Vocational schools need a wheeled stand that holds a complete front-drive car transaxle, so that students can strip, inspect and rebuild it from every side. One person must be able to turn it by hand about a level axis. It must stay wherever it is left, with nothing to lock. Fingers must not reach the drive. The stand lives indoors on a level workshop floor, among oil and solvents.

The transaxle weighs 78 kg and arrives by hoist. Its M12 holes lie on a 336 mm circle at 80, 130, 226 and 338 degrees, anticlockwise from level, facing the bell. The 130 degree thread is in a second ear 100 mm behind the face, and the front ear is 20 mm thick. The centre of mass lies 150 mm behind the face and 26 mm off the circle's centre. The unit reaches 415 mm behind the face and 281 mm from that centre, and an output flange stands 41 mm in front.

We are a mid-sized maker of workshop equipment with cutting, machining, forming, welding and coating in house. We buy regularly from foundries, moulders, heat treaters, gear makers, platers and component stockists.

| Need | Target |
|---|---|
| Volume | 200 a year |
| Works cost | up to €1,200 |
| Empty mass | up to 110 kg |
| Loaded envelope, any angle, wheels swung | 1200 x 850 x 1100 mm high |
| Turning axis above floor | 600 to 800 mm |
| Rotation | 360° both ways, load at least 20 mm clear of fixed parts |
| Hand force at 100 N m imbalance | up to 60 N |
| Time for a full turn | up to 2 minutes |
| Standing proof load at centre of mass | 500 kg, no yield or slip |
| Life | 20,000 full turns |
| Oil caught, removable with load in place | at least 8 litres |
| Other housings | M10 or M12, each mounting adjustable by 25 mm |

The designer's answer:

**What the load does**

The 78 kg transaxle is not what sizes the structure. The 500 kg proof load is: 4.9 kN, 150 mm behind the bell face. At 26 mm off the axis it also gives 4,905 × 0.026 = 128 N m of torque, so I rate the drive at 130 N m.

**One column, and the load over the middle of the base**

A cradle between two columns would share the load between two spindles, but it puts a post where students want to work. A second column of the same section, with its foot, bearing and rails, adds about 28 kg. That takes an 84 kg stand past the 110 kg limit. I choose one column near one end of the base and let the transaxle overhang inward. Its centre of mass then falls only 45 mm from the middle of the base, well inside castors 876 mm apart.

The base is 990 x 650 mm, in 60 x 40 x 4 tube standing on edge. The column's foot moment is 4.9 kN × 422 mm = 2.07 kN m. The cross rail and end rail, 195 mm apart, take it as a couple. The cross rail sees 13 kN through two bearers and bends at about 117 MPa; the long rails reach about 91 MPa. All are S355. The bearers' inner faces are 144 mm apart, so the column's side walls stand over their edges instead of on unsupported foot plate.

**Turning it, and having it stay**

A plain pivot with a bar and locking pin is cheapest. But 100 N m on a 400 mm bar is 250 N, and the load swings when the pin is out. A worm drive both reduces the effort and holds. With module 1.6 and a 32 mm worm the lead angle is atan(1.6/32) = 2.9 degrees, which friction holds.

I take 80 teeth and a 75 mm crank radius. At friction 0.10 the efficiency is about 0.32, so the hand force is 100/(80 × 0.32 × 0.075) = 52 N. At 60:1 with the same worm it would be 69 N, which fails. At one crank turn a second, 80:1 takes 80 seconds for a full turn.

A bought reducer would pay for a second gear case beside a column that is already a closed box, which works against the cost target. The column becomes the case. The wheel is 132 mm across, so a 140 mm tube with 6 mm walls, 128 mm inside, is too small. A 150 mm tube has 138 mm inside. A floor 2 mm below the wheel holds 400 g of grease, a folded cap closes the top, and the bearing flanges cover the side openings.

The wheel is a stock bronze one with a throat, so its teeth bear along a line. Straight-cut teeth would touch the worm almost at a point. The worm is 16MnCr5, case-hardened, with ground seats and polished flanks. It sits above the wheel, which puts the crank axis at 797 mm and leaves the wheel dipping in grease.

**The spindle**

The near bearing's balls are 175 mm from the bell face, so the lever is 325 mm and the moment 4.9 × 325 = 1.59 kN m. A 45 mm shaft sees 178 MPa; a 40 mm one sees 254. I weld the faceplate on, so I want plain S355, which yields at about 335 MPa in this size. I take 45 for the margin.

The bearings are bought square flange units, which saves machined housings. With ball centres 194 mm apart, the near one carries 4.9 × (1 + 325/194) = 13.1 kN, against a static rating of about 20.8 kN. Four M14 screws at about 46 kN each grip its flange with 28 kN at friction 0.15. The column's 6 mm wall is too thin for those threads, so tapped strips are plug-welded behind it. Two spring pins per flange keep the gear centres.

**Reaching the bell housing**

A plate drilled for this one bell would be cheapest, but it fits no other. Instead, a 250 mm faceplate carries four slotted arms, each with a link at its elbow. Each arm slides 30 mm and swings, and the 13.5 mm holes take M10 or M12. Standoffs 80 mm long leave 39 mm between the output flange and the links. A fifth standoff fills the 80 mm between the two ears at 130 degrees, with a 220 mm bolt through both.

If one top and one bottom mounting took the whole overturning moment, each would push with about 4.9 × 230/321 = 3.5 kN across its arm (230 mm from the centre of mass to the links, 321 mm between the mountings). At full reach that bends the arm to about 324 MPa beside the slot, and the link's sideways offset adds twist, which is too much for S355. Arms, links and standoffs are therefore quenched and tempered 42CrMo4. The arms clamp on bare steel with M12 10.9 bolts at 120 N m, about 50 kN each.

**Oil**

The tray is a folded 1.2 mm pan, 708 x 544 x 30 mm, with welded corners. With the transaxle on its side, its outermost edge passes 9 mm beyond the pan's wall, and a drip from there could run off a flat rim. So the 32 mm rim on each long side ends in an 8 mm lip, which turns the oil back into the pan. The rim's ends are open, but the nearest is about 150 mm from where such a drip lands, and the pan only 9 mm. It stands on two angles inside the base. It holds about 11 litres and lifts out sideways by two bought handles, with over 200 mm free above them.

**Making 200 a year**

Dies and moulds don't pay at this number. Tube and angle are sawn and MIG-welded in a jig. Flat pieces are laser-cut, and the tray and cap are folded. Shafts, standoffs and the acetal grip are turned. The handwheel is sand-cast in A356, which asks for draft and radii, then bored, broached and polished. A stock handwheel is worth pricing against it. Castors, bearings, worm wheel, keys and fasteners are bought. The frame and the faceplate are powder-coated after welding, with threads and clamping faces masked.

**Order of assembly**

Strips and gear floor go into the column, then the frame is welded and coated, and the castors go on. The spindle bearings are bolted and pinned. The wheel stands on the gear floor while the spindle, already welded to its faceplate, is pushed through. The wheel slides aside, the key is laid in from above, and the wheel slides back over it. The worm enters through its 44 mm opening and lies on a foil while its bearings are fixed and pinned. Handwheel and grip follow, then grease and cap. Arms, links and standoffs are bolted to the transaxle, and the whole is hoisted to the faceplate. The tray goes in last.

**Check against the brief**

- Volume: met; no process here needs more than 200 a year.
- Works cost: not costed. The column as gear case, stock sections, bought bearings and the stock wheel serve it. Suppliers' prices and shop hours must still be added up against the €1,200.
- Empty mass: met, about 84 kg (rails 22, column and foot 23, spindle and head 14, bearings and gears 9, tray and ledges 6, castors and pads 6, the rest 4).
- Envelope: met, about 1055 x 760 mm with castors and pedals swung outward, and 998 mm high at the worst angle.
- Axis height: met, 717 mm.
- Rotation: met, no stops. The tightest gap is 33 mm, from arm bolt heads to bearing screw heads.
- Hand force: met when greased, 52 N. Run dry, at friction 0.16, it rises to about 74 N, a miss, so the manual must set when to renew the grease. At the full 130 N m it is 68 N even with grease.
- Full turn: met, 80 seconds at one crank turn a second.
- Proof load: to be tested. The sums show no yield in rails or spindle. For the arms, the twist has yet to be added to the 324 MPa and set against their steel's yield. I estimate that the arms slip at 9.4 kN at friction 0.15, but at 6.3 kN if the faces are greasy.
- Life: to be tested, chiefly wheel wear.
- Oil: met, 11 litres to the brim.
- Other housings: met, 30 mm of slide and M10 or M12.
- Staying put: met. The worm holds above a friction of 0.05 × cos 20° = 0.047, and I reckon with 0.10.
- Finger safety: met. Flanges 137 and 86 mm square cover the column's 60 and 44 mm openings, and the cap is screwed down.
- Oil and solvents: not shown. Paint, grip and bearing seals need a soak test in workshop solvents.

Some weak spots stay open. The worm is the only thing that holds the load; there is no second lock. If the wheel's teeth wore until they stripped, the transaxle could swing onto a student's hands. Before release, the spindle therefore needs a second hold that acts by itself, which isn't in the model yet. The teeth that mesh while the load's weight hangs to one side wear most. So the manual has the crank's play checked at least once a year, at eight even steps round the faceplate's turn, with the load off and the faceplate held still at each, and the wheel changed when any step shows a tenth of a turn. That is 0.5 mm at the teeth, of which 0.2 mm is there from new. The other 0.3 mm is wear, which leaves 3.5 of the 3.8 mm at the teeth's roots. New teeth bear 320 N m, so these should bear 320 × (3.5/3.8)², about 270 N m, or twice the rated 130. Before release, the life test must also show that teeth worn this far still hold 130 N m with a margin. For repeated turning I would keep the spindle under 140 MPa, which means about 390 kg, not 500. The castors are rated at 200 kg each, enough on a level floor, but an uneven one could put nearly all of the proof load on two. With the stand's own weight that is about (500 + 84)/2 = 292 kg each, so for such a floor castors rated for that must replace them.

design.py (build123d, millimetres) builds the pieces and their assembly, and ends with product, the parts list, where each made piece names the folder of its shop programs. Its other words: bodies: what moves as one, the first standing still; joins: how the copies of a body hold; joints: a tree, each at 0 in the pose drawn; stops: copies that meet at the end of a range; couples: gears, screws, belts and cables; order: each copy with the way it comes from, and how far; show: about six seconds of the product at work; carries: the load of its use; yearly: how many are made in a year; spec: the ratings, loads, sizes and flows of such a product; aside: pushed off its place meanwhile. Part 1 of 2:

FILE: design.py
"""Rotating training stand for a transaxle: a wheeled base, a column with a worm drive, and a four-arm head."""
import math

from build123d import *


# Base, of 60 x 40 tube standing on edge
BASE_L, BASE_W = 990, 650
RAIL_W, RAIL_H = 40, 60
RAIL_WALL, RAIL_R = 4, 6
VENT = 5  # lets the air out of each tube during welding
BAY = 155  # between cross rail and end rail
BEARER_Y = 92
CROSS_L = BASE_W - 2 * RAIL_W
PAD_L, PAD_W, PAD_T = 106, 90, 10
FOOT_L, FOOT_W, FOOT_T = 168, 200, 10

# Castors
CASTOR_X, CASTOR_Y, CASTOR_H = 438, 275, 112
CASTOR_PLATE, CASTOR_HOLES, CASTOR_BOLT = (100, 85, 3), (80, 60), 8
CASTOR_D, CASTOR_W, CASTOR_TRAIL, CASTOR_AXLE = 75, 35, 36, 10
FORK_GAP, FORK_T, FORK_TOP, RACE_D, RACE_H = 42, 3, -21, 64, 9
PEDAL_PIVOT, PEDAL_RIVET, PEDAL_SWING, PEDAL_W = (-56, -31), 6, 15, 52
AXLE = (-CASTOR_TRAIL, CASTOR_D / 2 - CASTOR_H)
BRAKED_TURNS, FREE_TURNS = (118, 118), (125, 125)

# Column and cap
COLUMN, COLUMN_L = 150, 680
COLUMN_WALL, COLUMN_R = 6, 9
TUBE_PLAY = 2  # room on the worm shaft for the column's width, which is rolled to 1.2 either way
FLOOR_T, FLOOR_GAP = 3, 1  # a floor 2 under the worm wheel holds its grease, and carries the wheel until the spindle is in
SPINDLE_DROP = 155  # below the column's top
SHEET, BEND_R, CORNER_GAP = 1.2, 1.2, 0.2
CAP, CAP_H = 155, 14
CAP_SCREW, CAP_HOLE, CAP_DRILL, CAP_TAP, CAP_DEEP = 3, 3.5, 2.5, 6, 8  # two screws hold it down on the column's side walls
SMALL_SCREW, SMALL_DRILL, SMALL_HOLE = 4, 3.3, 4.5

# Tray, 11 litres
TRAY_L, TRAY_W, TRAY_H, TRAY_RIM, TRAY_LIP, TRAY_CORNER = 708, 544, 30, 32, 8, 4
TRAY_LIFT = 4  # its rims and the handles' screws stand clear of the rails
LEDGE, LEDGE_T, LEDGE_SPAN = 30, 3, 440  # it stands on two angles across the base
HANDLE_L, HANDLE_H, HANDLE_W, HANDLE_BAR = 152, 24, 10, 4
HANDLE_TOP, HANDLE_FOOT = 90, 18
HANDLE_Y = 280
HANDLE_SCREWS, HANDLE_TAP, HANDLE_DEEP = 128, 8, 10

# Flange bearing units to the UCF209 and UCF204 patterns; the inner ring reaches from start to end above the flange's back
UCF209 = dict(side=137, bolts=105, hole=16, flange=18, hub=106, high=38, bore=45, ring=56.8, start=3, end=52.2, grub=8, grub_l=6, grub_at=44.2)
UCF204 = dict(side=86, bolts=64, hole=12, flange=12, hub=60, high=25.5, bore=20, ring=28.2, start=2.3, end=33.3, grub=6, grub_l=5, grub_at=28.5)
GRUB_ANGLES = (30, 150)
BIG_BOLT, WORM_BOLT = 14, 10
# Their seats on the column: the shaft's opening, the screws' holes, the tapped strips behind these, and two pins (apart, above the shaft)
BIG_SEAT = dict(unit=UCF209, opening=60, bolt=BIG_BOLT, hole=15, strip=(25, 136, 15), pins=(52, 58))
WORM_SEAT = dict(unit=UCF204, opening=44, bolt=WORM_BOLT, hole=11, strip=(20, 84, 10), pins=(28, -36))
STRIP_R, PLUG_HOLE = 4, 10  # each strip is plug-welded through the wall, under the flange
DOWEL_D, DOWEL_L, DOWEL_WALL, DOWEL_SLOT = 5, 24, 1, 0.6  # ISO 8752; drilled through flange and wall together once the backlash is set
SHAFT_PLAY = 0.02  # within h7

# Worm gear to DIN 3975, centres 80, 80 : 1, single start, right hand, in grease; its lead angle of 2.9 degrees holds the load
MODULE, TEETH, PRESSURE, BACKLASH = 1.6, 80, 20, 0.2
WORM_PITCH_D, WORM_L, WORM_BEVEL, WORM_NECK, NECK_R = 32, 44, 3.8, 25, 1
WHEEL_D, WHEEL_FACE, WHEEL_HUB_D, WHEEL_HUB_L = 132, 20, 68, 42
SET_SCREW, SET_SCREW_L, SET_SCREW_AT = 8, 8, 23  # bears on the key, and is reached from above beside the worm
LEAD = math.pi * MODULE
WORM_D, WORM_ROOT = WORM_PITCH_D + 2 * MODULE, WORM_PITCH_D - 2.5 * MODULE
CENTRES = (MODULE * TEETH + WORM_PITCH_D) / 2

# DIN 6885 A keys: width, height, length, depth in the shaft, depth in the hub
WHEEL_KEY = dict(w=14, h=9, l=36, shaft=5.5, hub=3.8)
HAND_KEY = dict(w=6, h=6, l=14, shaft=3.5, hub=2.8)

# Handwheel and grip
HAND_D, RIM_D, RIM_Z = 172, 16, 50
HUB_D, HUB_BACK_D, HUB_L = 48, 40, 30
SPOKE_W, SPOKE_T, SPOKE_BLEND, DRAFT, CAST_R = 24, 8, 12, 2, 2
SCALLOP_STEP, SCALLOP_D, SCALLOP_IN = 20, 24, 66
CRANK_R, CRANK_ANGLE, BOSS_D, BOSS_H = 75, -73, 22, 20
END_BOLT, END_TAP, END_DRILL, END_DEEP = 10, 14, 8.5, 18
END_WASHER = (10.5, 28, 4)  # DIN 6340
PIN_D, PIN_L, PIN_HEAD, PIN_HEAD_H, PIN_THREAD, PIN_THREAD_L = 10, 50, 16, 7, 8, 13  # ISO 7379
GRIP_D, GRIP_ROOT_D, GRIP_L, GRIP_BORE, GRIP_RECESS, GRIP_PLAY = 22, 16, 56, 10.2, 17, 0.2

# Head
COLLAR_D, COLLAR_L, COLLAR_R = 56, 20, 12  # the spindle swells into the collar without a notch
LEAD_IN, WELD_BEVEL = 3, 5  # at the spindle's far end, and at its end in the faceplate
RELIEF_R, RELIEF_DEEP = 1.5, 0.4
PLATE_D, PLATE_T, PLATE_BORE = 250, 15, 45.4
PIVOTS = (120, 164)  # the arms' bolts, across and high
ARM_W, ARM_T, ARM_REACH, LINK_L = 38, 15, (55, 85), 80
HEAD_BOLT, HEAD_HOLE = 12, 13.5
STANDOFF_D, STANDOFF_L = 22, 80
BELL_R = 168  # circle of the transaxle's mounting holes
# Each arm: its pivot's corner, its reach in the slot, the side its elbow bends to, the angle of its standoff
ARMS = [((-1, 1), 78, 1, 130), ((-1, -1), 60, 1, 226), ((1, -1), 72, -1, 338), ((1, 1), 72, -1, 80)]
CHAMFER = 1

# ISO hexagons: across flats, head height, nut height
HEXAGON = {8: (13, 5.3, 6.8), 10: (16, 6.4, 8.4), 12: (18, 7.5, 10.8), 14: (21, 8.8, 12.8)}
WASHER = {10: (10.5, 20, 2), 12: (13, 24, 2.5), 14: (15, 28, 2.5)}  # ISO 7089: bore, outside, thickness
SLOT_WASHER = (13, 35, 5)  # DIN 6340, bridges an arm's slot

# Places that follow from the sizes
RAIL_Z = CASTOR_H + PAD_T + RAIL_H / 2
DECK_Z = RAIL_Z + RAIL_H / 2
COLUMN_X = BASE_L / 2 - RAIL_W - BAY / 2
CROSS_X = COLUMN_X - (BAY + RAIL_W) / 2
TRAY_X = (CROSS_X - RAIL_W / 2 - BASE_L / 2 + RAIL_W) / 2
COLUMN_Z = DECK_Z + FOOT_T
SPINDLE_UP = COLUMN_L - SPINDLE_DROP
SPINDLE_Z = COLUMN_Z + SPINDLE_UP
WORM_Z = SPINDLE_Z + CENTRES
SPINDLE_MID = COLUMN / 2 + UCF209["end"]
SPINDLE_D, SPINDLE_L = UCF209["bore"] - SHAFT_PLAY, 2 * SPINDLE_MID
BLEND_L = math.sqrt(COLLAR_R**2 - (COLLAR_R - (COLLAR_D - SPINDLE_D) / 2) ** 2)
WHEEL_KEY_AT = (WHEEL_HUB_L - WHEEL_FACE) / 2  # the hub's middle
SET_SCREW_TOP = UCF209["bore"] / 2 - WHEEL_KEY["shaft"] + WHEEL_KEY["h"] + SET_SCREW_L
FLOOR_Z = SPINDLE_Z - BIG_SEAT["strip"][1] / 2 - FLOOR_T
TRAY_Z = DECK_Z + TRAY_LIFT + SHEET - TRAY_H
FRONT_SHOULDER = COLUMN / 2 + UCF204["start"]  # the end bolt clamps the front ring between it and the hub, for the thrust both ways
REAR_SHOULDER = TUBE_PLAY - FRONT_SHOULDER
HUB_SEAT = COLUMN / 2 + UCF204["end"]
WORM_REAR, WORM_FRONT = -HUB_SEAT - CHAMFER, HUB_SEAT + HUB_L - 1
HAND_KEY_AT = HUB_SEAT + HAND_KEY["l"] / 2 + 1
PLATE_X = COLUMN_X - SPINDLE_MID - COLLAR_L - PLATE_T
LINK_X = PLATE_X - 2 * ARM_T
BELL_X = LINK_X - STANDOFF_L
CAP_SCREWS = COLUMN - COLUMN_WALL
CAP_Z = COLUMN_Z + COLUMN_L + SHEET

# The transaxle, a vehicle unit: x from its bell face
GEAR_CASE = [(0, 16, 102), (-38, -82, 76)]  # two circles (y, z, radius) and their tangents
FINAL_DRIVE = [(-10, -80, 104), (-32, -186, 82)]
CASE_END, CASE_FLANGE, CASE_WAIST, CASE_NECK, BELL_STEP, BELL_FLANGE = -347, -322, -218, -135, -100, -20
RIB, RIB_HIGH = 4, 10
BELL_RIBS = (-39, -26, -11, -5, 11, 19, 32)  # degrees above the level
LEVEL_RIBS = [(-218, -30, -113, -128), (-182, -2, -156, -124), (-182, -2, -199, -122), (-150, -95, -233, -108),
              (-322, -275, -85, -124), (-322, -230, -113, -120), (-322, -285, -57, -122), (-322, -215, 73, -104)]  # x0, x1, z, y
UPRIGHT_RIBS = [(-152, -245, -75, 12), (-98, -245, -110, 12), (-54, -215, -135, 10), (-184, -240, -75, 10), (-26, -240, -140, 10)]  # x, z0, z1, height
BOSSES = [(-336, 81, -118, 20, 8), (-333, 58, -122, 14, 6), (-333, 37, -126, 14, 6), (-332, 16, -134, 26, 15), (-249, 16, -132, 28, 16),
          (-251, -4, -130, 14, 6), (-230, -71, -134, 21, 0), (-231, -126, -126, 20, 0), (-318, -153, -108, 22, 8), (-289, 151, -45, 20, 0),
          (-284, 124, -62, 30, 0), (-150, 131, -62, 28, 12), (-152, -156, -130, 17, 8), (-98, -157, -130, 17, 8), (-152, -197, -130, 22, 13),
          (-153, -238, -116, 17, 8), (-98, -239, -116, 17, 8), (-17, -115, -152, 21, 0), (-16, 11, -192, 19, 0), (-27, 47, -186, 26, 19),
          (-75, 90, -164, 28, 11), (-92, 90, -162, 12, 4), (-179, -80, -150, 16, 6), (-300, 15, -129, 20, 14), (-278, 15, -129, 20, 14),
          (-48, -235, -112, 26, 0), (-123, 74, -150, 16, 0), (-271, -85, -141, 10, 5), (-292, -41, -133, 12, 6),
          *[(-307 + 15 * k, 58, -112, 9, 0) for k in (0, 1, 2, 3, 5)], *[(-291 + 15 * k, 43, -116, 9, 0) for k in range(3)]]  # x, z, y, diameter, hole
PLUGS = [(-230, -71, -134), (-231, -126, -126), (-17, -115, -152), (-16, 11, -192), (-289, 151, -45)]  # hexagon heads: x, z, y
LEVER_SLOT = (-279, -263, -141, -134, -125, -119, 2.5)
LUGS = [(-312, -266, 3, 27, -127), (-104, -80, -215, -193, -128), (-346, -321, -46, -26, -130), (-28, 0, -32, -10, -194), (-286, -257, -144, -70, -140),
        (-292, -252, -72, -63, -144), (-301, -280, -56, -18, -132), (-293, -276, -24, -8, -132), (-250, -246, 28, 70, -112), (-64, -42, 60, 98, -166)]  # x0, x1, z0, z1, y
BLOCKS = [(-332, -130, 20, 128, -70, 162, 20), (-127, -101, -60, 30, 100, 204, 3), (-102, -10, -35, 50, 120, 184, 3), (-72, -60, -14, 14, 150, 226, 3),
          (-84, -62, -13, 13, 198, 225, 3), (-206, -146, -130, -40, -59, 85, 20), (-292, -244, -98, -58, -168, -120, 4),
          (-104, -66, -10, 10, 150, 201, 3), (-24, -2, -45, -15, 160, 198, 3)]  # x0, x1, y0, y1, z0, z1, radius
EAR_D, BELL_TAP, BELL_SEATS = 40, 28, (BELL_STEP, 0, 0, 0)
COOLER_X, COOLER_W, COOLER_Z, COOLER_Y = -176, 86, (65, -39), (-130, -184)
LEAD_WAY = [(-123, -159, 74), (-104, -168, 80), (-86, -166, 112), (-60, -154, 129), (-36, -170, 112), (6, -190, 76)]
CONNECTOR, BREATHER = (-270, -78, -168), (-48, -112, -235)
OUTPUT_D, OUTPUT_X = 84, (-204, 14)

BOTTOM = (Align.CENTER, Align.CENTER, Align.MIN)
TOP = (Align.CENTER, Align.CENTER, Align.MAX)


def polar(radius, angle):
    return Vector(radius, 0).rotate(Axis.Z, angle)


def corners(across, high):
    return [(a * across / 2, b * high / 2) for a in (-1, 1) for b in (-1, 1)]


def dowel_places(seat):
    apart, above = seat["pins"]
    return [(side * apart / 2, above) for side in (-1, 1)]


def strip_places(seat):
    return [(side * seat["unit"]["bolts"] / 2, 0) for side in (-1, 1)]


def seat_holes(seat):
    """The holes in the column's wall under one bearing: their diameters, and their places about the shaft."""
    bolts = seat["unit"]["bolts"]
    return [(seat["opening"], [(0, 0)]), (seat["hole"], corners(bolts, bolts)), (PLUG_HOLE, strip_places(seat)), (DOWEL_D, dowel_places(seat))]


def rail(length, mitred):
    """Tube along x; the mitres shorten its +y side."""
    with BuildPart() as tube:
        with BuildSketch(Plane.YZ):
            RectangleRounded(RAIL_W, RAIL_H, RAIL_R)
            RectangleRounded(RAIL_W - 2 * RAIL_WALL, RAIL_H - 2 * RAIL_WALL, RAIL_R - RAIL_WALL, mode=Mode.SUBTRACT)
        extrude(amount=length / 2, both=True)
        if mitred:
            for end in (-1, 1):
                split(bisect_by=Plane((end * length / 2, -RAIL_W / 2, 0), z_dir=(end, 1, 0)), keep=Keep.BOTTOM)
        with Locations((0, 0, -RAIL_H / 2)):
            Cylinder(VENT / 2, 4 * RAIL_WALL, mode=Mode.SUBTRACT)
    return tube.part


def make_long_rail():
    return rail(BASE_L, True)


def make_end_rail():
    return rail(BASE_W, True)


def make_cross_rail():
    return rail(CROSS_L, False)


def make_bearer():
    return rail(BAY, False)


def make_tray_ledge():
    """An angle along x; the tray stands on its face at z = 0."""
    with BuildPart() as ledge:
        with BuildSketch(Plane.YZ):
            Rectangle(LEDGE, LEDGE_T, align=Align.MIN)
            Rectangle(LEDGE_T, LEDGE, align=Align.MIN)
        extrude(amount=CROSS_L / 2, both=True)
    return ledge.part


def make_castor_pad():
    with BuildPart() as pad:
        with BuildSketch():
            RectangleRounded(PAD_L, PAD_W, PAD_T)
        extrude(amount=PAD_T)
        with Locations(*corners(*CASTOR_HOLES)):
            Hole(CASTOR_BOLT / 2)
    return pad.part


def make_foot_plate():
    with BuildPart() as plate:
        with BuildSketch():
            RectangleRounded(FOOT_L, FOOT_W, FOOT_T)
        extrude(amount=FOOT_T)
    return plate.part


def make_column():
    with BuildPart() as column:
        with BuildSketch():
            RectangleRounded(COLUMN, COLUMN, COLUMN_R)
            RectangleRounded(COLUMN - 2 * COLUMN_WALL, COLUMN - 2 * COLUMN_WALL, COLUMN_R - COLUMN_WALL, mode=Mode.SUBTRACT)
        extrude(amount=COLUMN_L)
        for plane, up, seat in ((Plane.YZ, SPINDLE_UP, BIG_SEAT), (Plane.XZ, SPINDLE_UP + CENTRES, WORM_SEAT)):
            with BuildSketch(plane), Locations((0, up)):
                for diameter, places in seat_holes(seat):
                    with Locations(*places):
                        Circle(diameter / 2)
            extrude(amount=COLUMN, both=True, mode=Mode.SUBTRACT)
        with Locations((0, 0, COLUMN_L)), GridLocations(CAP_SCREWS, 0, 2, 1):
            CounterBoreHole(CAP_DRILL / 2, CAP_SCREW / 2, CAP_TAP, CAP_DEEP)
    return column.part


def make_gear_floor():
    side = COLUMN - 2 * (COLUMN_WALL + FLOOR_GAP)
    with BuildPart() as floor:
        with BuildSketch():
            RectangleRounded(side, side, COLUMN_WALL)
        extrude(amount=FLOOR_T)
    return floor.part


def nut_strip(seat):
    """Two screws hold it to the inside of the wall while it is welded."""
    width, length, thick = seat["strip"]
    with BuildPart() as strip:
        with BuildSketch():
            RectangleRounded(width, length, STRIP_R)
        extrude(amount=thick)
        with GridLocations(0, seat["unit"]["bolts"], 1, 2):
            Hole(seat["bolt"] / 2)
    return strip.part


def make_spindle_nut_strip():
    return nut_strip(BIG_SEAT)


def make_worm_nut_strip():
    return nut_strip(WORM_SEAT)


def pan(length, width, depth, rim=0):
    """A folded pan, with a lipped rim on its long sides if asked. Its corners and their reliefs are then welded oil-tight, and are drawn as folded"""
    bend, mid = BEND_R + SHEET, SHEET / 2
    side = [(width / 2 - mid, mid), (width / 2 - mid, depth - mid), (width / 2 + rim - mid, depth - mid), (width / 2 + rim - mid, depth + TRAY_LIP)] if rim else [(width / 2 - mid, mid), (width / 2 - mid, depth)]
    with BuildPart() as folded:
        with BuildSketch(Plane.YZ):
            with BuildLine():
                FilletPolyline(*[(-y, z) for y, z in side[::-1]], *side, radius=BEND_R + mid)
            trace(line_width=SHEET)
        extrude(amount=length / 2, both=True)
        if rim:
            fillet(folded.edges().filter_by(Axis.Y).group_by(SortBy.LENGTH)[0], TRAY_CORNER)
        with GridLocations(length, 0, 2, 1):
            Box(2 * bend, 2 * width, 2 * bend, mode=Mode.SUBTRACT)
        for end in (-1, 1):
            with BuildSketch(Plane.XZ):
                with BuildLine():
                    FilletPolyline((end * (length / 2 - bend - mid), mid), (end * (length / 2 - mid), mid), (end * (length / 2 - mid), depth), radius=BEND_R + mid)
                trace(line_width=SHEET)
            extrude(amount=width / 2 - bend, both=True)
            with Locations((end * (length / 2 - mid), 0, bend)):
                Box(SHEET, width - 2 * (SHEET + CORNER_GAP), depth - bend, align=BOTTOM)
    return folded.part


def make_cap():
    with BuildPart() as cap:
        add(pan(CAP, CAP, CAP_H))
        with GridLocations(CAP_SCREWS, 0, 2, 1):
            Hole(CAP_HOLE / 2)
    return cap.part


def make_tray():
    with BuildPart() as tray:
        add(pan(TRAY_L, TRAY_W, TRAY_H, TRAY_RIM))
        with Locations(*corners(HANDLE_SCREWS, 2 * HANDLE_Y)):
            Hole(SMALL_HOLE / 2)
    return tray.part


def shaft_keyway(key, diameter, at):
    """A closed keyway on the +x side of a shaft along z."""
    with BuildPart() as way:
        with BuildSketch(Plane.YZ.offset(diameter / 2 - key["shaft"])), Locations((0, at)):
            SlotOverall(key["l"], key["w"], rotation=90)
        extrude(amount=key["h"])
    return way.part


def relief(diameter, at):
    """A round groove beside a bearing's shoulder."""
    with BuildPart() as groove, Locations((0, 0, at)):
        Torus(diameter / 2 + RELIEF_R - RELIEF_DEEP, RELIEF_R - 0.01)
    return groove.part


def keyed_bore(key, diameter):
    with BuildSketch() as bore:
        Circle(diameter / 2)
        Rectangle(diameter / 2 + key["hub"], key["w"], align=(Align.MIN, Align.CENTER))
    return bore.sketch


def make_spindle():
    """z = 0 at the near bearing's outer end, the faceplate toward -z."""
    seat, collar, start = SPINDLE_D / 2, COLLAR_D / 2, -COLLAR_L - PLATE_T
    with BuildPart() as spindle:
        with BuildSketch(Plane.XZ):
            with BuildLine():
                Polyline((collar, -BLEND_L), (collar, -COLLAR_L), (seat, -COLLAR_L), (seat, start + WELD_BEVEL), (seat - WELD_BEVEL, start), (0, start),
                         (0, SPINDLE_L), (seat - LEAD_IN, SPINDLE_L), (seat, SPINDLE_L - LEAD_IN), (seat, 0))
                TangentArc((seat, 0), (collar, -BLEND_L), tangent=(0, -1))
            make_face()
        revolve(axis=Axis.Z)
        add(shaft_keyway(WHEEL_KEY, UCF209["bore"], SPINDLE_MID + WHEEL_KEY_AT), mode=Mode.SUBTRACT)
    return spindle.part


def make_standoff():
    with BuildPart() as tube:
        Cylinder(STANDOFF_D / 2, STANDOFF_L, align=BOTTOM)
        chamfer(tube.edges().filter_by(GeomType.CIRCLE), CHAMFER / 2)
        Hole(HEAD_HOLE / 2)
    return tube.part

def make_worm_shaft():
    """z = 0 in the middle of the worm, the handwheel's end toward +z. The seats are ground; the flanks are polished after hardening, not ground"""
    slope = math.tan(math.radians(PRESSURE))
    gap = lambda r: LEAD / 4 + (r - WORM_PITCH_D / 2) * slope
    root, out = WORM_ROOT / 2, WORM_D / 2 + 0.5
    with BuildPart() as turn:
        with BuildSketch(Plane.XZ):
            Polygon((root, -gap(root)), (out, -gap(out)), (out, gap(out)), (root, gap(root)), align=None)
        sweep(path=Edge.make_helix(LEAD, LEAD, WORM_PITCH_D / 2), is_frenet=True)
    with BuildPart() as shaft:
        Cylinder(WORM_D / 2, WORM_L, rotation=(0, 0, 90))
        chamfer(shaft.edges().filter_by(GeomType.CIRCLE), WORM_BEVEL)
        turns = math.ceil(WORM_L / 2 / LEAD)
        for k in range(-turns, turns):
            add(Pos(0, 0, k * LEAD) * turn.part, mode=Mode.SUBTRACT)
        with Locations((0, 0, REAR_SHOULDER)):
            Cylinder(WORM_NECK / 2, FRONT_SHOULDER - REAR_SHOULDER, align=BOTTOM)
        fillet(shaft.edges(Select.NEW).filter_by(GeomType.CIRCLE).filter_by_position(Axis.Z, -WORM_L / 2, WORM_L / 2), NECK_R)
        with Locations((0, 0, WORM_REAR)):
            Cylinder((UCF204["bore"] - SHAFT_PLAY) / 2, WORM_FRONT - WORM_REAR, align=BOTTOM)
        ends = shaft.edges().filter_by(GeomType.CIRCLE).sort_by(Axis.Z)
        chamfer([ends[0], ends[-1]], CHAMFER)
        add(shaft_keyway(HAND_KEY, UCF204["bore"], HAND_KEY_AT), mode=Mode.SUBTRACT)
        add([relief(UCF204["bore"], at) for at in (REAR_SHOULDER - RELIEF_R, FRONT_SHOULDER + RELIEF_R)], mode=Mode.SUBTRACT)
        with Locations((0, 0, WORM_FRONT)):
            CounterBoreHole(END_DRILL / 2, END_BOLT / 2, END_TAP, END_DEEP)
    return shaft.part

def handwheel_casting():
    """A dished wheel; z = 0 at the hub's back, the crank on +x."""
    rim, web = (HAND_D - RIM_D) / 2, HUB_L - SPOKE_T / 2
    with BuildSketch() as windows:
        Circle(HAND_D)
        Circle(HUB_D / 2 + 4, mode=Mode.SUBTRACT)
        with PolarLocations(HAND_D / 2, 3):
            Rectangle(HAND_D + 2, SPOKE_W, mode=Mode.SUBTRACT)
        fillet(windows.vertices().filter_by(lambda v: Vector(v).length < rim), SPOKE_BLEND)
    with BuildPart() as scallop:  # the fingers lie between these
        with Locations((SCALLOP_IN + SCALLOP_D / 2, 0, RIM_Z)):
            Cylinder(SCALLOP_D / 2, SPOKE_T + 1)
        fillet(scallop.edges().filter_by(GeomType.CIRCLE), SPOKE_T / 2)
        split(bisect_by=Plane.YZ.offset(rim - 2), keep=Keep.BOTTOM)
    with BuildPart() as wheel:
        with BuildSketch(Plane.XZ) as section:
            Polygon((0, 0), (HUB_BACK_D / 2, 0), (HUB_BACK_D / 2 + 1, web - SPOKE_T - 1.5), (rim, RIM_Z - SPOKE_T / 2), (rim, RIM_Z + SPOKE_T / 2),
                    (HUB_D / 2, web), (HUB_D / 2 - 0.5, HUB_L), (0, HUB_L), align=None)
            fillet(section.vertices().filter_by(lambda v: 0 < v.Y < HUB_L), 2.5)
        revolve(axis=Axis.Z)
        for window in windows.faces():
            extrude(window, RIM_Z + RIM_D, dir=(0, 0, 1), taper=DRAFT, mode=Mode.SUBTRACT)
        spokes = wheel.edges().filter_by(lambda e: HUB_D / 2 + 3 < math.hypot((e @ 0.5).X, (e @ 0.5).Y) < rim - 5)
        fillet(spokes.filter_by(lambda e: abs((e % 0.5).Z) < 0.8 and abs((e @ 0.5).Y) > 1), CAST_R)
        with Locations((0, 0, RIM_Z)):
            Torus(rim, RIM_D / 2)
        add([Rot(0, 0, spoke + k * SCALLOP_STEP) * scallop.part for spoke in (0, 120, 240) for k in range(1, 120 // SCALLOP_STEP)])
        with BuildSketch(Plane.XY.offset(RIM_Z)), Locations((CRANK_R, 0)):
            Circle(BOSS_D / 2)
        extrude(amount=BOSS_H / 2, both=True, taper=2 * DRAFT)
    return wheel.part


def make_handwheel():
    with BuildPart() as wheel:
        add(handwheel_casting())
        extrude(keyed_bore(HAND_KEY, UCF204["bore"]), HUB_L, mode=Mode.SUBTRACT)
        with Locations((CRANK_R, 0, RIM_Z)):
            Hole(PIN_THREAD / 2)
    return wheel.part


def make_grip():
    with BuildPart() as grip:
        Cone(GRIP_ROOT_D / 2, GRIP_D / 2, GRIP_L, align=BOTTOM)
        chamfer(grip.edges().filter_by(GeomType.CIRCLE), CHAMFER / 2)
        with Locations((0, 0, GRIP_L)):
            CounterBoreHole(GRIP_BORE / 2, GRIP_RECESS / 2, GRIP_L - PIN_L + 2 * GRIP_PLAY)
    return grip.part


def make_faceplate():
    with BuildPart() as plate:
        Cylinder(PLATE_D / 2, PLATE_T, align=BOTTOM)
        Hole(PLATE_BORE / 2)
        with Locations(*corners(*PIVOTS)):
            Hole(HEAD_HOLE / 2)
    return plate.part


def make_arm():
    """The elbow's hole at the origin, the slot for the faceplate's bolt along +x."""
    with BuildPart() as arm:
        with BuildSketch():
            with Locations((ARM_REACH[1] / 2, 0)):
                SlotCenterToCenter(ARM_REACH[1], ARM_W)
            Circle(HEAD_HOLE / 2, mode=Mode.SUBTRACT)
            with Locations((sum(ARM_REACH) / 2, 0)):
                SlotCenterToCenter(ARM_REACH[1] - ARM_REACH[0], HEAD_HOLE, mode=Mode.SUBTRACT)
        extrude(amount=ARM_T)
    return arm.part


def make_link():
    with BuildPart() as link:
        with BuildSketch(), Locations((LINK_L / 2, 0)):
            SlotCenterToCenter(LINK_L, ARM_W)
            with GridLocations(LINK_L, 0, 2, 1):
                Circle(HEAD_HOLE / 2, mode=Mode.SUBTRACT)
        extrude(amount=ARM_T)
    return link.part


def arm_points(corner, reach, side, angle):
    """Pivot, elbow and standoff of one arm, in the faceplate's plane."""
    pivot, end = Vector(corner[0] * PIVOTS[0] / 2, corner[1] * PIVOTS[1] / 2), polar(BELL_R, angle)
    span = end - pivot
    bend = math.degrees(math.acos((reach**2 + span.length**2 - LINK_L**2) / (2 * reach * span.length)))
    return pivot, pivot + span.normalized().rotate(Axis.Z, side * bend) * reach, end


# Bought parts


def tooth_gap(z):
    """The room that the worm's thread sweeps out of the wheel, z beside its middle plane."""
    slope, pitch = math.tan(math.radians(PRESSURE)), WORM_PITCH_D / 2

    def flank(y, side):  # y from the worm's axis; a flank touches where its normal passes through the pitch point
        r = math.hypot(y, z)
        along = side * (LEAD / 4 + BACKLASH / 2 + (pitch - r) * slope) + LEAD * math.asin(z / r) / math.tau
        touch = (y - pitch) / (side * slope * y / r + LEAD * z / r**2 / math.tau)
        return Vector(CENTRES - y, touch, z).rotate(Axis.Z, math.degrees((along - touch) / (CENTRES - pitch)))

    root = math.sqrt((pitch + 1.25 * MODULE) ** 2 - z**2)
    rise, fall = [Edge.make_three_point_arc(*[flank(root - k * 1.25 * MODULE, side) for k in range(3)]) for side in (-1, 1)]
    return Face(Wire([rise, fall, *[Edge.make_line(rise @ end, fall @ end) for end in (0, 1)]]))


def make_worm_wheel():
    """A stock wheel with a throat: its teeth wrap the worm and bear along a line. z = 0 in the middle of the rim."""
    with BuildPart() as gap:
        loft([tooth_gap(k * (WHEEL_FACE + 1) / 6) for k in range(-3, 4)])
    with BuildPart() as wheel:
        Cylinder(WHEEL_D / 2, WHEEL_FACE)
        with Locations((0, 0, WHEEL_KEY_AT)):
            Cylinder(WHEEL_HUB_D / 2, WHEEL_HUB_L)
        Hole(UCF209["bore"] / 2)
        chamfer(wheel.edges().filter_by(GeomType.CIRCLE).group_by(SortBy.RADIUS)[0], CHAMFER)
        extrude(keyed_bore(WHEEL_KEY, UCF209["bore"]), WHEEL_HUB_L, both=True, mode=Mode.SUBTRACT)
        with Locations(Location((WHEEL_HUB_D / 2, 0, SET_SCREW_AT), (0, 90, 0))):
            Hole(SET_SCREW / 2, WHEEL_HUB_D / 2)
        Torus(CENTRES, WORM_PITCH_D / 2 - MODULE, mode=Mode.SUBTRACT)
        with PolarLocations(0, TEETH, 180 / TEETH):
            add(gap.part, mode=Mode.SUBTRACT)
    return wheel.part


def make_tray_handle():
    with BuildPart() as handle:
        with BuildSketch():
            for half, high, mode in ((HANDLE_L / 2, HANDLE_H, Mode.ADD), (HANDLE_L / 2 - HANDLE_FOOT, HANDLE_H - HANDLE_BAR, Mode.SUBTRACT)):
                top = HANDLE_TOP / 2 - 2 * (HANDLE_H - high)
                with BuildLine():
                    Line((-half, 0), (half, 0))
                    Line((-top, high), (top, high))
                    for end in (-1, 1):
                        TangentArc((end * top, high), (end * half, 0), tangent=(end, 0))
                make_face(mode=mode)
        extrude(amount=HANDLE_W / 2, both=True)
        fillet(handle.edges().filter_by(Plane.XY).filter_by(lambda e: e.center().Y > 0), 1.5)
        with Locations(Rot(90, 0, 0)), GridLocations(HANDLE_SCREWS, 0, 2, 1):
            CounterBoreHole(SMALL_DRILL / 2, SMALL_SCREW / 2, HANDLE_TAP, HANDLE_DEEP)
    return handle.part


def make_bolt(d, length):
    with BuildPart() as bolt:
        with BuildSketch():
            RegularPolygon(HEXAGON[d][0] / 2, 6, major_radius=False)
        extrude(amount=HEXAGON[d][1])
        Cylinder(d / 2, length, align=TOP)
    return bolt.part


def make_socket_screw(d, length, head, high, socket):
    with BuildPart() as screw:
        Cylinder(head / 2, high, align=BOTTOM)
        fillet(screw.edges().sort_by(Axis.Z)[-1], min(1.5, 0.7 * high))
        Cylinder(d / 2, length, align=TOP)
        with BuildSketch(Plane.XY.offset(high)):
            RegularPolygon(socket / 2, 6, major_radius=False)
        extrude(amount=-0.55 * high, mode=Mode.SUBTRACT)
    return screw.part


def make_lock_nut(d):
    with BuildPart() as nut:
        with BuildSketch():
            RegularPolygon(HEXAGON[d][0] / 2, 6, major_radius=False)
        extrude(amount=HEXAGON[d][2])
        Cylinder(0.7 * d, 1.2 * d, align=BOTTOM)  # collar round the nylon ring
        Hole(d / 2)
    return nut.part


def make_washer(bore, outside, thick):
    with BuildPart() as washer:
        Cylinder(outside / 2, thick, align=BOTTOM)
        Hole(bore / 2)
    return washer.part


def make_key(key):
    with BuildPart() as bar:
        with BuildSketch():
            SlotOverall(key["l"], key["w"])
        extrude(amount=key["h"])
        chamfer(bar.edges().filter_by(Plane.XY), 0.4)
    return bar.part


def make_grip_pin():
    with BuildPart() as pin:
        add(Pos(0, 0, PIN_L) * make_socket_screw(PIN_D, PIN_L, PIN_HEAD, PIN_HEAD_H, 5))
        Cylinder(PIN_THREAD / 2, PIN_THREAD_L, align=TOP)
    return pin.part


def make_grub_screw(d, length):
    with BuildPart() as screw:
        Cylinder(d / 2, length, align=TOP)
        with BuildSketch():
            RegularPolygon(d / 4, 6, major_radius=False)
        extrude(amount=-2, mode=Mode.SUBTRACT)
    return screw.part


def make_dowel():
    with BuildPart() as pin:
        Cylinder(DOWEL_D / 2, DOWEL_L, align=TOP)
        chamfer(pin.edges().filter_by(GeomType.CIRCLE), DOWEL_WALL / 2)
        Hole(DOWEL_D / 2 - DOWEL_WALL)
        with Locations((0, -DOWEL_D / 2)):
            Box(DOWEL_SLOT, DOWEL_D, DOWEL_L, align=TOP, mode=Mode.SUBTRACT)
    return pin.part


def grub_places(unit):
    """Where the grub screws' tops lie when their tips bear on the shaft."""
    return [Location((0, 0, unit["grub_at"]), angle) * Location(((unit["bore"] - SHAFT_PLAY) / 2 + unit["grub_l"], 0, 0), (0, 90, 0)) for angle in GRUB_ANGLES]


def make_bearing_housing(seat):
    """Its back on z = 0."""
    unit = seat["unit"]
    with BuildPart() as housing:
        with BuildSketch():
            RectangleRounded(unit["side"], unit["side"], (unit["side"] - unit["bolts"]) / 2)
        extrude(amount=unit["flange"])
        fillet(housing.edges().group_by(Axis.Z)[-1], 1.5)
        with Locations((0, 0, unit["flange"])):
            Cone(unit["hub"] / 2, 0.46 * unit["hub"], unit["high"] - unit["flange"], align=BOTTOM)
        fillet(housing.edges().sort_by(Axis.Z)[-1], 2)
        with Locations(Location((0, 0, (unit["flange"] + unit["high"]) / 2), (-90, 0, 0))):  # grease nipple
            Cylinder(3.5, unit["hub"] / 2 + 4, align=BOTTOM)
            Cylinder(2.2, unit["hub"] / 2 + 8, align=BOTTOM)
        with Locations((0, 0, 0), (0, 0, unit["high"])):  # the seals lie deep
            Cylinder(0.38 * unit["hub"], 8, mode=Mode.SUBTRACT)
        Hole(unit["ring"] / 2 + 0.05)
        with GridLocations(unit["bolts"], unit["bolts"], 2, 2):
            Hole(unit["hole"] / 2)
        with Locations(*dowel_places(seat)):
            Hole(DOWEL_D / 2)
    return housing.part


def make_bearing_ring(unit):
    with BuildPart() as ring:
        with Locations((0, 0, unit["start"])):
            Cylinder(unit["ring"] / 2, unit["end"] - unit["start"], align=BOTTOM)
        Hole(unit["bore"] / 2)
        chamfer(ring.edges().filter_by(GeomType.CIRCLE), 0.6)
        with Locations(*grub_places(unit)):
            Hole(unit["grub"] / 2, 2 * unit["grub_l"])
    return ring.part


def make_castor_plate():
    length, width, thick = CASTOR_PLATE
    with BuildPart() as plate:
        with BuildSketch():
            RectangleRounded(length, width, 8)
            with Locations(*corners(*CASTOR_HOLES)):
                Circle(CASTOR_BOLT / 2 + 0.5, mode=Mode.SUBTRACT)
        extrude(amount=-thick)
        with Locations((0, 0, -thick)):  # upper ball race and king pin
            Cone(RACE_D / 2 - 2, RACE_D / 2 - 6, RACE_H - 0.1, align=TOP)
            Cylinder(6, FORK_T - FORK_TOP - 1, align=TOP)
        with Locations((0, 0, FORK_TOP - FORK_T - 0.1)):
            Cylinder(9, 3, align=TOP)
    return plate.part


def make_castor_fork(braked):
    outside, nose = FORK_GAP + 2 * FORK_T, PEDAL_PIVOT[0] - 8
    with BuildPart() as fork:
        with BuildSketch(Plane.XZ) as side:
            back = [(nose, FORK_TOP), (nose, FORK_TOP - 20), (AXLE[0] - 14, FORK_TOP - 30)] if braked else [(AXLE[0] - 14, FORK_TOP)]
            Polygon((RACE_D / 2 - 4, FORK_TOP), *back, (AXLE[0] - 14, AXLE[1] - 14), (AXLE[0] + 10, AXLE[1] - 14), (RACE_D / 2 - 4, FORK_TOP - 20), align=None)
            fillet(side.vertices().filter_by(lambda v: v.Y < FORK_TOP - 1), 9)
        extrude(amount=outside / 2, both=True)
        with Locations((0, 0, FORK_TOP - FORK_T)):
            Box(2 * CASTOR_H, FORK_GAP, CASTOR_H, align=TOP, mode=Mode.SUBTRACT)
        with Locations((0, 0, FORK_TOP)):  # lower ball race
            Cone(RACE_D / 2, RACE_D / 2 - 2, RACE_H, align=BOTTOM)
        Hole(6.1)
        for plane in (Plane.XZ, Plane.XZ.reverse()):
            with BuildSketch(plane.offset(outside / 2)):
                with Locations(plane.to_local_coords(Vector(AXLE[0], 0, AXLE[1] + 20))):  # pressed rib
                    SlotCenterToCenter(40, 18, rotation=90)
            extrude(amount=1.5)
        with BuildSketch(Plane.XZ), Locations(AXLE):  # axle bolt and nut
            RegularPolygon(7, 6, major_radius=False)
        extrude(amount=outside / 2 + 7, both=True)
        with Locations((AXLE[0], 0, AXLE[1])):
            Box(20, FORK_GAP, 20, mode=Mode.SUBTRACT)
        with BuildSketch(Plane.XZ):
            with Locations(AXLE):
                Circle(CASTOR_AXLE / 2)
            if braked:
                with Locations(PEDAL_PIVOT):
                    Circle(PEDAL_RIVET / 2)
        extrude(amount=outside / 2 + 1, both=True)
    return fork.part


def make_castor_wheel():
    with BuildPart() as wheel:
        Cylinder(CASTOR_D / 2, CASTOR_W)
        fillet(wheel.edges().filter_by(GeomType.CIRCLE), 7)
        with Locations((0, 0, -CASTOR_W / 2), (0, 0, CASTOR_W / 2)):
            Cylinder(CASTOR_D / 2 - 11, 6, mode=Mode.SUBTRACT)
        Cylinder(CASTOR_AXLE + 2, FORK_GAP - 0.4)
        Hole(CASTOR_AXLE / 2 + 0.1)
    return wheel.part


def make_brake_pedal():
    """Origin on its rivet. Released, its back lies under the fork's crown; pressed, its shoe meets the tread."""
    shoe = (Vector(AXLE) + polar(CASTOR_D / 2 + 4, 140) - Vector(PEDAL_PIVOT)).rotate(Axis.Z, -PEDAL_SWING)
    back = FORK_TOP - FORK_T - PEDAL_PIVOT[1]
    tread = [(-24, 5), (-42, -12), (-39, -16), (-23, -5)]
    with BuildPart() as pedal:
        with BuildSketch(Plane.XZ):
            Polygon((-6, back), *tread, (shoe.X - 2, shoe.Y), (shoe.X + 2, shoe.Y), (5, -2), (5, 4), align=None)
            with Locations(shoe):
                Circle(4)
            Circle(PEDAL_RIVET / 2 + 0.1, mode=Mode.SUBTRACT)
        extrude(amount=FORK_GAP / 2 - 0.3, both=True)
        with BuildSketch(Plane.XZ):
            Polygon(*tread, align=None)
        extrude(amount=PEDAL_W / 2, both=True)
    return pedal.part


def pear(circles, x0, x1, grow=0):
    """Two circles and their tangents, drawn out along x."""
    (a, ra), (b, rb) = [(Vector(y, z), r + grow) for y, z, r in circles]
    slant = math.degrees(math.acos((ra - rb) / (b - a).length))
    left, right = [(b - a).normalized().rotate(Axis.Z, side * slant) for side in (1, -1)]
    along = (b - a).normalized()
    with BuildPart() as body:
        with BuildSketch(Plane.YZ.offset(x0)):
            with BuildLine():
                ThreePointArc(a + left * ra, a - along * ra, a + right * ra)
                Line(a + right * ra, b + right * rb)
                ThreePointArc(b + right * rb, b + along * rb, b + left * rb)
                Line(b + left * rb, a + left * ra)
            make_face()
        extrude(amount=x1 - x0, dir=(1, 0, 0))
    return body.part


def block(x0, x1, y0, y1, z0, z1, radius=0):
    with BuildPart() as body:
        with Locations(((x0 + x1) / 2, (y0 + y1) / 2, (z0 + z1) / 2)):
            Box(x1 - x0, y1 - y0, z1 - z0)
        if radius:
            fillet(body.edges().filter_by(Axis.Y), radius)
    return body.part


def boss(x, z, y, diameter):
    return Solid.make_cylinder(diameter / 2, 25 - y, Plane((x, y, z), z_dir=(0, 1, 0)))

def make_transaxle_case():
    """Bell housing, gear case and final drive."""
    ears = [polar(BELL_R, arm[3]) for arm in ARMS]
    bodies = [pear(GEAR_CASE, CASE_FLANGE, CASE_WAIST), pear([GEAR_CASE[0], (-38, -62, 72)], CASE_WAIST, CASE_NECK), pear(GEAR_CASE, CASE_END, CASE_FLANGE, 14),
              split(pear(FINAL_DRIVE, OUTPUT_X[0] + 1, -2), Plane((-188, 0, -275), z_dir=(6, 0, 1))),
              pear(FINAL_DRIVE, -190, -1, 9) & block(CASE_END, 0, -BELL_R, BELL_R, -300, -244)]
    ribs = [pear(FINAL_DRIVE, x - RIB / 2, x + RIB / 2, high) & block(x - RIB, x + RIB, -BELL_R, BELL_R, z0, z1) for x, z0, z1, high in UPRIGHT_RIBS]
    ribs += [block(x0, x1, y, 60, z - RIB / 2, z + RIB / 2) for x0, x1, z, y in LEVEL_RIBS]
    ribs += [Rot(-turn, 0, 0) * block(BELL_STEP - 8, -4, -BELL_R - RIB_HIGH, -100, -RIB / 2, RIB / 2) for a in BELL_RIBS for turn in (a, 180 - a)]
    ribs += [Location((-58, 0, -135), (0, -24, 0)) * block(-42, 42, -132, -40, -RIB / 2, RIB / 2), Location((-62, 0, 176), (0, 55, 0)) * block(-18, 18, -8, 8, -14, 14)]
    with BuildPart() as case:
        with BuildSketch():
            Polygon((CASE_NECK - 8, 0), (0, 0), (0, BELL_R + 13), (BELL_FLANGE, BELL_R + 13), (BELL_FLANGE, BELL_R + 2), (BELL_STEP + RIB, BELL_R - 2),
                    (BELL_STEP + RIB, BELL_R + 8), (BELL_STEP, BELL_R + 8), (BELL_STEP, BELL_R - 4), (CASE_NECK, 122), (CASE_NECK - 8, 95), align=None)
        revolve(axis=Axis.X)
        with BuildSketch(Plane.YZ), Locations(*ears):
            Circle(EAR_D / 2)
        extrude(amount=BELL_FLANGE)
        with BuildSketch(Plane.YZ.offset(BELL_STEP)), Locations(ears[0]):  # starter ear
            Circle(EAR_D / 2)
        extrude(amount=-BELL_TAP)
        with BuildSketch(Plane.YZ.offset(OUTPUT_X[0])), Locations(FINAL_DRIVE[1][:2]):
            Circle(36)
        extrude(amount=OUTPUT_X[1] - OUTPUT_X[0])
        add(bodies + [block(*sizes) for sizes in BLOCKS])
        add(ribs + [block(x0, x1, y, -40, z0, z1, 1.5) for x0, x1, z0, z1, y in LUGS] + [boss(*row[:4]) for row in BOSSES])
        for x, z, y in PLUGS:
            with BuildSketch(Plane.XZ.offset(-y)), Locations((x, z)):
                RegularPolygon(8, 6)
            extrude(amount=5)
        with BuildSketch(Plane.YZ.offset(BELL_STEP)), Locations(ears[0] * 1.1):  # room for the fifth standoff
            SlotCenterToCenter(0.2 * BELL_R, EAR_D + 2, rotation=ARMS[0][3])
        extrude(amount=STANDOFF_L, mode=Mode.SUBTRACT)
        with BuildSketch(Plane.YZ):  # the bell's mouth, round the torque converter
            Circle(BELL_R - 24)
            Circle(BELL_R - 48, mode=Mode.SUBTRACT)
        extrude(amount=-60, mode=Mode.SUBTRACT)
        holes = [Solid.make_cylinder(hole / 2, 10, Plane((x, y, z), z_dir=(0, 1, 0))) for x, z, y, _, hole in BOSSES if hole]
        holes += [Solid.make_cylinder(HEAD_BOLT / 2, BELL_TAP, Plane((x, ear.X, ear.Y), z_dir=(-1, 0, 0))) for x, ear in zip(BELL_SEATS, ears)]
        add(holes + [block(*LEVER_SLOT), Solid.make_cylinder(HEAD_HOLE / 2, -BELL_FLANGE, Plane((0, ears[0].X, ears[0].Y), z_dir=(-1, 0, 0)))], mode=Mode.SUBTRACT)
    return case.part


def make_transaxle_cover():
    with BuildPart() as cover:
        add(pear(GEAR_CASE, CASE_END - 22, CASE_END, 6))
        fillet(cover.edges().group_by(Axis.X)[0], 8)
        add(pear(GEAR_CASE, CASE_END - 4, CASE_END, 14))
        with BuildSketch(Plane.YZ.offset(CASE_END - 4)):  # screw heads
            for (y, z, r), angles in zip(GEAR_CASE, (range(-20, 200, 35), range(165, 330, 40))):
                with Locations(*[Vector(y, z) + polar(r + 7, a) for a in angles]):
                    RegularPolygon(6, 6)
        extrude(amount=-7)
    return cover.part


def make_transaxle_dome():
    with BuildPart() as dome:
        with BuildSketch() as section:
            Polygon((0, 0), (0, 90), (-12, 86), (-30, 50), (-44, 36), (-46, 0), align=None)
            fillet(section.vertices().filter_by(lambda v: v.X < -1 and v.Y > 1), 12)
        revolve(axis=Axis.X)
    return dome.part


def make_transaxle_cooler():
    """Origin on its seat, z outward, y up."""
    thick, (upper, lower) = COOLER_Y[0] - COOLER_Y[1], COOLER_Z
    with BuildPart() as cooler:
        with BuildSketch(), Locations((0, (upper + lower) / 2 + 7)):
            RectangleRounded(COOLER_W, upper - lower + 78, 36)
        extrude(amount=thick)
        fillet(cooler.edges().group_by(Axis.Z)[-1], 5)
        for y, d in ((upper, 80), (lower, 50)):
            with Locations((0, y, thick - 3)):
                Cone(d / 2, d / 2 - 4, 9, align=BOTTOM)
            with Locations((0, y, thick + 6)):
                Cone(d / 2 - 13, d / 2 - 9, 4, align=TOP, mode=Mode.SUBTRACT)
            with Locations((0, y, thick)):
                Cylinder(15, 7, align=BOTTOM)
                Cylinder(9, 11, align=BOTTOM)
            with Locations((0, y, thick + 11)):
                Hole(4.5, 8)
        with BuildLine() as pipe:
            FilletPolyline((-20, upper + 26, 30), (-52, upper + 46, 30), (-78, upper + 18, 46), radius=12)
        with BuildSketch(Plane(pipe.line @ 0, z_dir=pipe.line % 0)):
            Circle(7)
            Circle(5, mode=Mode.SUBTRACT)
        sweep()
    return cooler.part

def make_transaxle_lead():
    """A speed sensor on its boss, its lead, and the loose plug."""
    start, end = Vector(LEAD_WAY[0]), Vector(LEAD_WAY[-2])
    way = Vector(LEAD_WAY[-1]) - end
    plug = Plane(end + way * 0.3, x_dir=way.cross(Vector(0, 1, 0)), z_dir=way)
    with BuildPart() as lead:
        with BuildLine() as path:
            FilletPolyline(*LEAD_WAY[:-1], end + way / 2, radius=12)
        with BuildSketch(Plane(start, z_dir=path.line % 0)):
            Circle(4)
        sweep()
        with Locations(Location(start, (90, 0, 0))):
            Cylinder(7, 18)
        for width, high, begin, length in ((22, 16, 0, 40), (27, 20, 14, 14)):
            with BuildSketch(plug.offset(begin)):
                RectangleRounded(width, high, 5)
            extrude(amount=length)
    return lead.part


def make_transaxle_connector():
    with BuildPart() as connector:
        Box(32, 24, 16, align=TOP)
        Box(22, 20, 32, align=TOP)
        fillet(connector.edges().filter_by(Axis.Z), 3)
        with GridLocations(30, 0, 2, 1):  # latches
            Box(3, 10, 26, align=TOP)
    return connector.part


def make_transaxle_breather():
    with BuildPart() as breather:
        Cylinder(17, 16, align=BOTTOM)
        fillet(breather.edges().sort_by(Axis.Z)[-1], 5)
    return breather.part


def make_transaxle_flange(neck):
    with BuildPart() as flange:
        Cylinder(27, neck + 1, align=BOTTOM)
        with Locations((0, 0, neck)):
            Cylinder(OUTPUT_D / 2, 9, align=BOTTOM)
        with Locations((0, 0, neck + 9)):
            Hole(20, 6)
            with PolarLocations(34, 6):
                Hole(4, 9)
    return flange.part


def copies(name, count):
    return [f"{name}-{k + 1}" for k in range(count)]


ARM_POINTS = [arm_points(*arm) for arm in ARMS]
CASTORS = [(side * CASTOR_X, end * CASTOR_Y, turn) for side, turns in ((-1, BRAKED_TURNS), (1, FREE_TURNS)) for end, turn in zip((-1, 1), turns)]
SWIVELS = [Location((x, y, CASTOR_H), turn) for x, y, turn in CASTORS]
SPINDLE = Plane((COLUMN_X, 0, SPINDLE_Z), x_dir=(0, 1, 0), z_dir=(1, 0, 0)).location
WORM = Plane((COLUMN_X, 0, WORM_Z), x_dir=(1, 0, 0), z_dir=(0, -1, 0)).location
SPINDLE_SIDES = [SPINDLE * Rot(0, turn, 0) * Pos(0, 0, COLUMN / 2) for turn in (180, 0)]
WORM_SIDES = [WORM * Rot(0, turn, 0) * Pos(0, 0, COLUMN / 2) for turn in (0, 180)]
CRANK = WORM * Rot(0, 0, CRANK_ANGLE)
GRIP = CRANK * Pos(CRANK_R, 0, HUB_SEAT + RIM_Z + BOSS_H / 2)
WHEEL = SPINDLE * Rot(0, 0, 90 - (CRANK_ANGLE + 90) / TEETH)  # a tooth stands in the worm's groove

if __name__ == "__main__":
    flip = Rot(0, 180, 0)
    head = lambda x, point=Vector(): SPINDLE * Pos(point.X, point.Y, x - COLUMN_X)
    aim = lambda a, b: Rot(0, 0, math.degrees(math.atan2((b - a).Y, (b - a).X)))
    big_bolts, worm_bolts = [[side * Pos(x, y) for side in sides for x, y in corners(unit["bolts"], unit["bolts"])] for sides, unit in ((SPINDLE_SIDES, UCF209), (WORM_SIDES, UCF204))]
    pivots, elbows, ends = zip(*ARM_POINTS)
    seats = ((SPINDLE_SIDES, BIG_SEAT), (WORM_SIDES, WORM_SEAT))
    big_strips, worm_strips = [[side * Pos(x, y, -COLUMN_WALL - seat["strip"][2]) for side in sides for x, y in strip_places(seat)] for sides, seat in seats]
    dowels = [side * Pos(x, y, seat["unit"]["flange"]) for sides, seat in seats for side in sides for x, y in dowel_places(seat)]
    bolt_seats = [head(PLATE_X + PLATE_T, p) for p in pivots] + [head(PLATE_X, p) for p in elbows] + [head(PLATE_X - ARM_T, p) for p in ends]
    slot_seats, elbow_seats = [head(PLATE_X - ARM_T, p) * flip for p in pivots], [head(LINK_X, p) * flip for p in elbows]
    on_washer = Pos(0, 0, WASHER[HEAD_BOLT][2])
    nut_seats = [seat * Pos(0, 0, SLOT_WASHER[2]) for seat in slot_seats] + [seat * on_washer for seat in elbow_seats]
    tray = Pos(TRAY_X, 0, TRAY_Z)
    unit = Pos(BELL_X, 0, SPINDLE_Z)
    long_rail, end_rail, bearer, pad, handle = make_long_rail(), make_end_rail(), make_bearer(), make_castor_pad(), make_tray_handle()
    arm, link, standoff, ledge, dowel = make_arm(), make_link(), make_standoff(), make_tray_ledge(), make_dowel()
    plate, braked_fork, free_fork, pedal = make_castor_plate(), make_castor_fork(True), make_castor_fork(False), make_brake_pedal()
    castor_wheel, on_axle = make_castor_wheel(), Location((AXLE[0], 0, AXLE[1]), (90, 0, 0))
    big_housing, big_ring, big_grub = make_bearing_housing(BIG_SEAT), make_bearing_ring(UCF209), make_grub_screw(UCF209["grub"], UCF209["grub_l"])
    worm_housing, worm_ring, worm_grub = make_bearing_housing(WORM_SEAT), make_bearing_ring(UCF204), make_grub_screw(UCF204["grub"], UCF204["grub_l"])
    castor_bolt, small_screw, cap_screw = make_bolt(CASTOR_BOLT, 12), make_socket_screw(SMALL_SCREW, 8, 7.6, 2.2, 2.5), make_socket_screw(CAP_SCREW, 6, 5.7, 1.65, 2)
    big_screw, big_washer, big_strip = make_bolt(BIG_BOLT, 45), make_washer(*WASHER[BIG_BOLT]), make_spindle_nut_strip()
    worm_screw, worm_washer, worm_strip = make_socket_screw(WORM_BOLT, 35, 16, 10, 8), make_washer(*WASHER[WORM_BOLT]), make_worm_nut_strip()
    arm_bolt, arm_nut, load_bolt = make_bolt(HEAD_BOLT, 55), make_lock_nut(HEAD_BOLT), make_bolt(HEAD_BOLT, 120)
    washer, slot_washer = make_washer(*WASHER[HEAD_BOLT]), make_washer(*SLOT_WASHER)
    assembly = Compound(children=[
        *[Location((0, 0, RAIL_Z), turn) * Pos(0, (RAIL_W - BASE_W) / 2) * long_rail for turn in (0, 180)],  # Long rail
        *[Location((0, 0, RAIL_Z), turn) * Pos(0, (RAIL_W - BASE_L) / 2) * end_rail for turn in (-90, 90)],  # End rail
        Location((CROSS_X, 0, RAIL_Z), 90) * make_cross_rail(),  # Cross rail-1
        *[Pos(COLUMN_X, side * BEARER_Y, RAIL_Z) * bearer for side in (-1, 1)],  # Bearer
        *[Location((TRAY_X, 0, TRAY_Z), turn) * Pos(0, LEDGE_SPAN / 2) * flip * ledge for turn in (90, -90)],  # Tray ledge
        *[Pos(x, y, CASTOR_H) * pad for x, y, _ in CASTORS],  # Castor pad
        Pos(COLUMN_X, 0, DECK_Z) * make_foot_plate(),  # Foot plate-1
        Pos(COLUMN_X, 0, COLUMN_Z) * make_column(),  # Column-1
        Pos(COLUMN_X, 0, FLOOR_Z) * make_gear_floor(),  # Gear floor-1
        Pos(COLUMN_X, 0, CAP_Z) * flip * make_cap(),  # Cap-1
        *[Pos(COLUMN_X + side * CAP_SCREWS / 2, 0, CAP_Z) * cap_screw for side in (-1, 1)],  # Cap screw
        tray * make_tray(),  # Tray-1
        *[tray * Location((0, side * HANDLE_Y, TRAY_H), (90, 0, 0)) * handle for side in (-1, 1)],  # Tray handle
        *[tray * Pos(x, y, TRAY_H - SHEET) * flip * small_screw for x, y in corners(HANDLE_SCREWS, 2 * HANDLE_Y)],  # Handle screw
        *[Pos(x, y, CASTOR_H) * plate for x, y, _ in CASTORS[:2]],  # Braked castor plate
        *[swivel * braked_fork for swivel in SWIVELS[:2]],  # Braked castor fork
        *[swivel * on_axle * castor_wheel for swivel in SWIVELS[:2]],  # Braked castor wheel
        *[swivel * Pos(PEDAL_PIVOT[0], 0, PEDAL_PIVOT[1]) * pedal for swivel in SWIVELS[:2]],  # Brake pedal
        *[Pos(x, y, CASTOR_H) * plate for x, y, _ in CASTORS[2:]],  # Castor plate
        *[swivel * free_fork for swivel in SWIVELS[2:]],  # Castor fork
        *[swivel * on_axle * castor_wheel for swivel in SWIVELS[2:]],  # Castor wheel
        *[Pos(x + u, y + v, CASTOR_H - CASTOR_PLATE[2]) * flip * castor_bolt for x, y, _ in CASTORS for u, v in corners(*CASTOR_HOLES)],  # Castor bolt
        *[side * big_housing for side in SPINDLE_SIDES],  # Spindle bearing
        SPINDLE_SIDES[0] * big_ring,  # Near bearing ring-1
        SPINDLE_SIDES[1] * big_ring,  # Far bearing ring-1
        *[side * at * big_grub for side in SPINDLE_SIDES for at in grub_places(UCF209)],  # Spindle grub screw
        *[at * Pos(0, 0, UCF209["flange"]) * big_washer for at in big_bolts],  # Spindle bearing washer
        *[at * Pos(0, 0, UCF209["flange"] + WASHER[BIG_BOLT][2]) * big_screw for at in big_bolts],  # Spindle bearing screw
        *[at * big_strip for at in big_strips],  # Spindle nut strip
        *[side * worm_housing for side in WORM_SIDES],  # Worm bearing
        *[side * worm_ring for side in WORM_SIDES],  # Worm bearing ring
        *[side * at * worm_grub for side in WORM_SIDES for at in grub_places(UCF204)],  # Worm grub screw
        *[at * Pos(0, 0, UCF204["flange"]) * worm_washer for at in worm_bolts],  # Worm bearing washer
        *[at * Pos(0, 0, UCF204["flange"] + WASHER[WORM_BOLT][2]) * worm_screw for at in worm_bolts],  # Worm bearing screw
        *[at * worm_strip for at in worm_strips],  # Worm nut strip
        *[at * dowel for at in dowels],  # Bearing pin
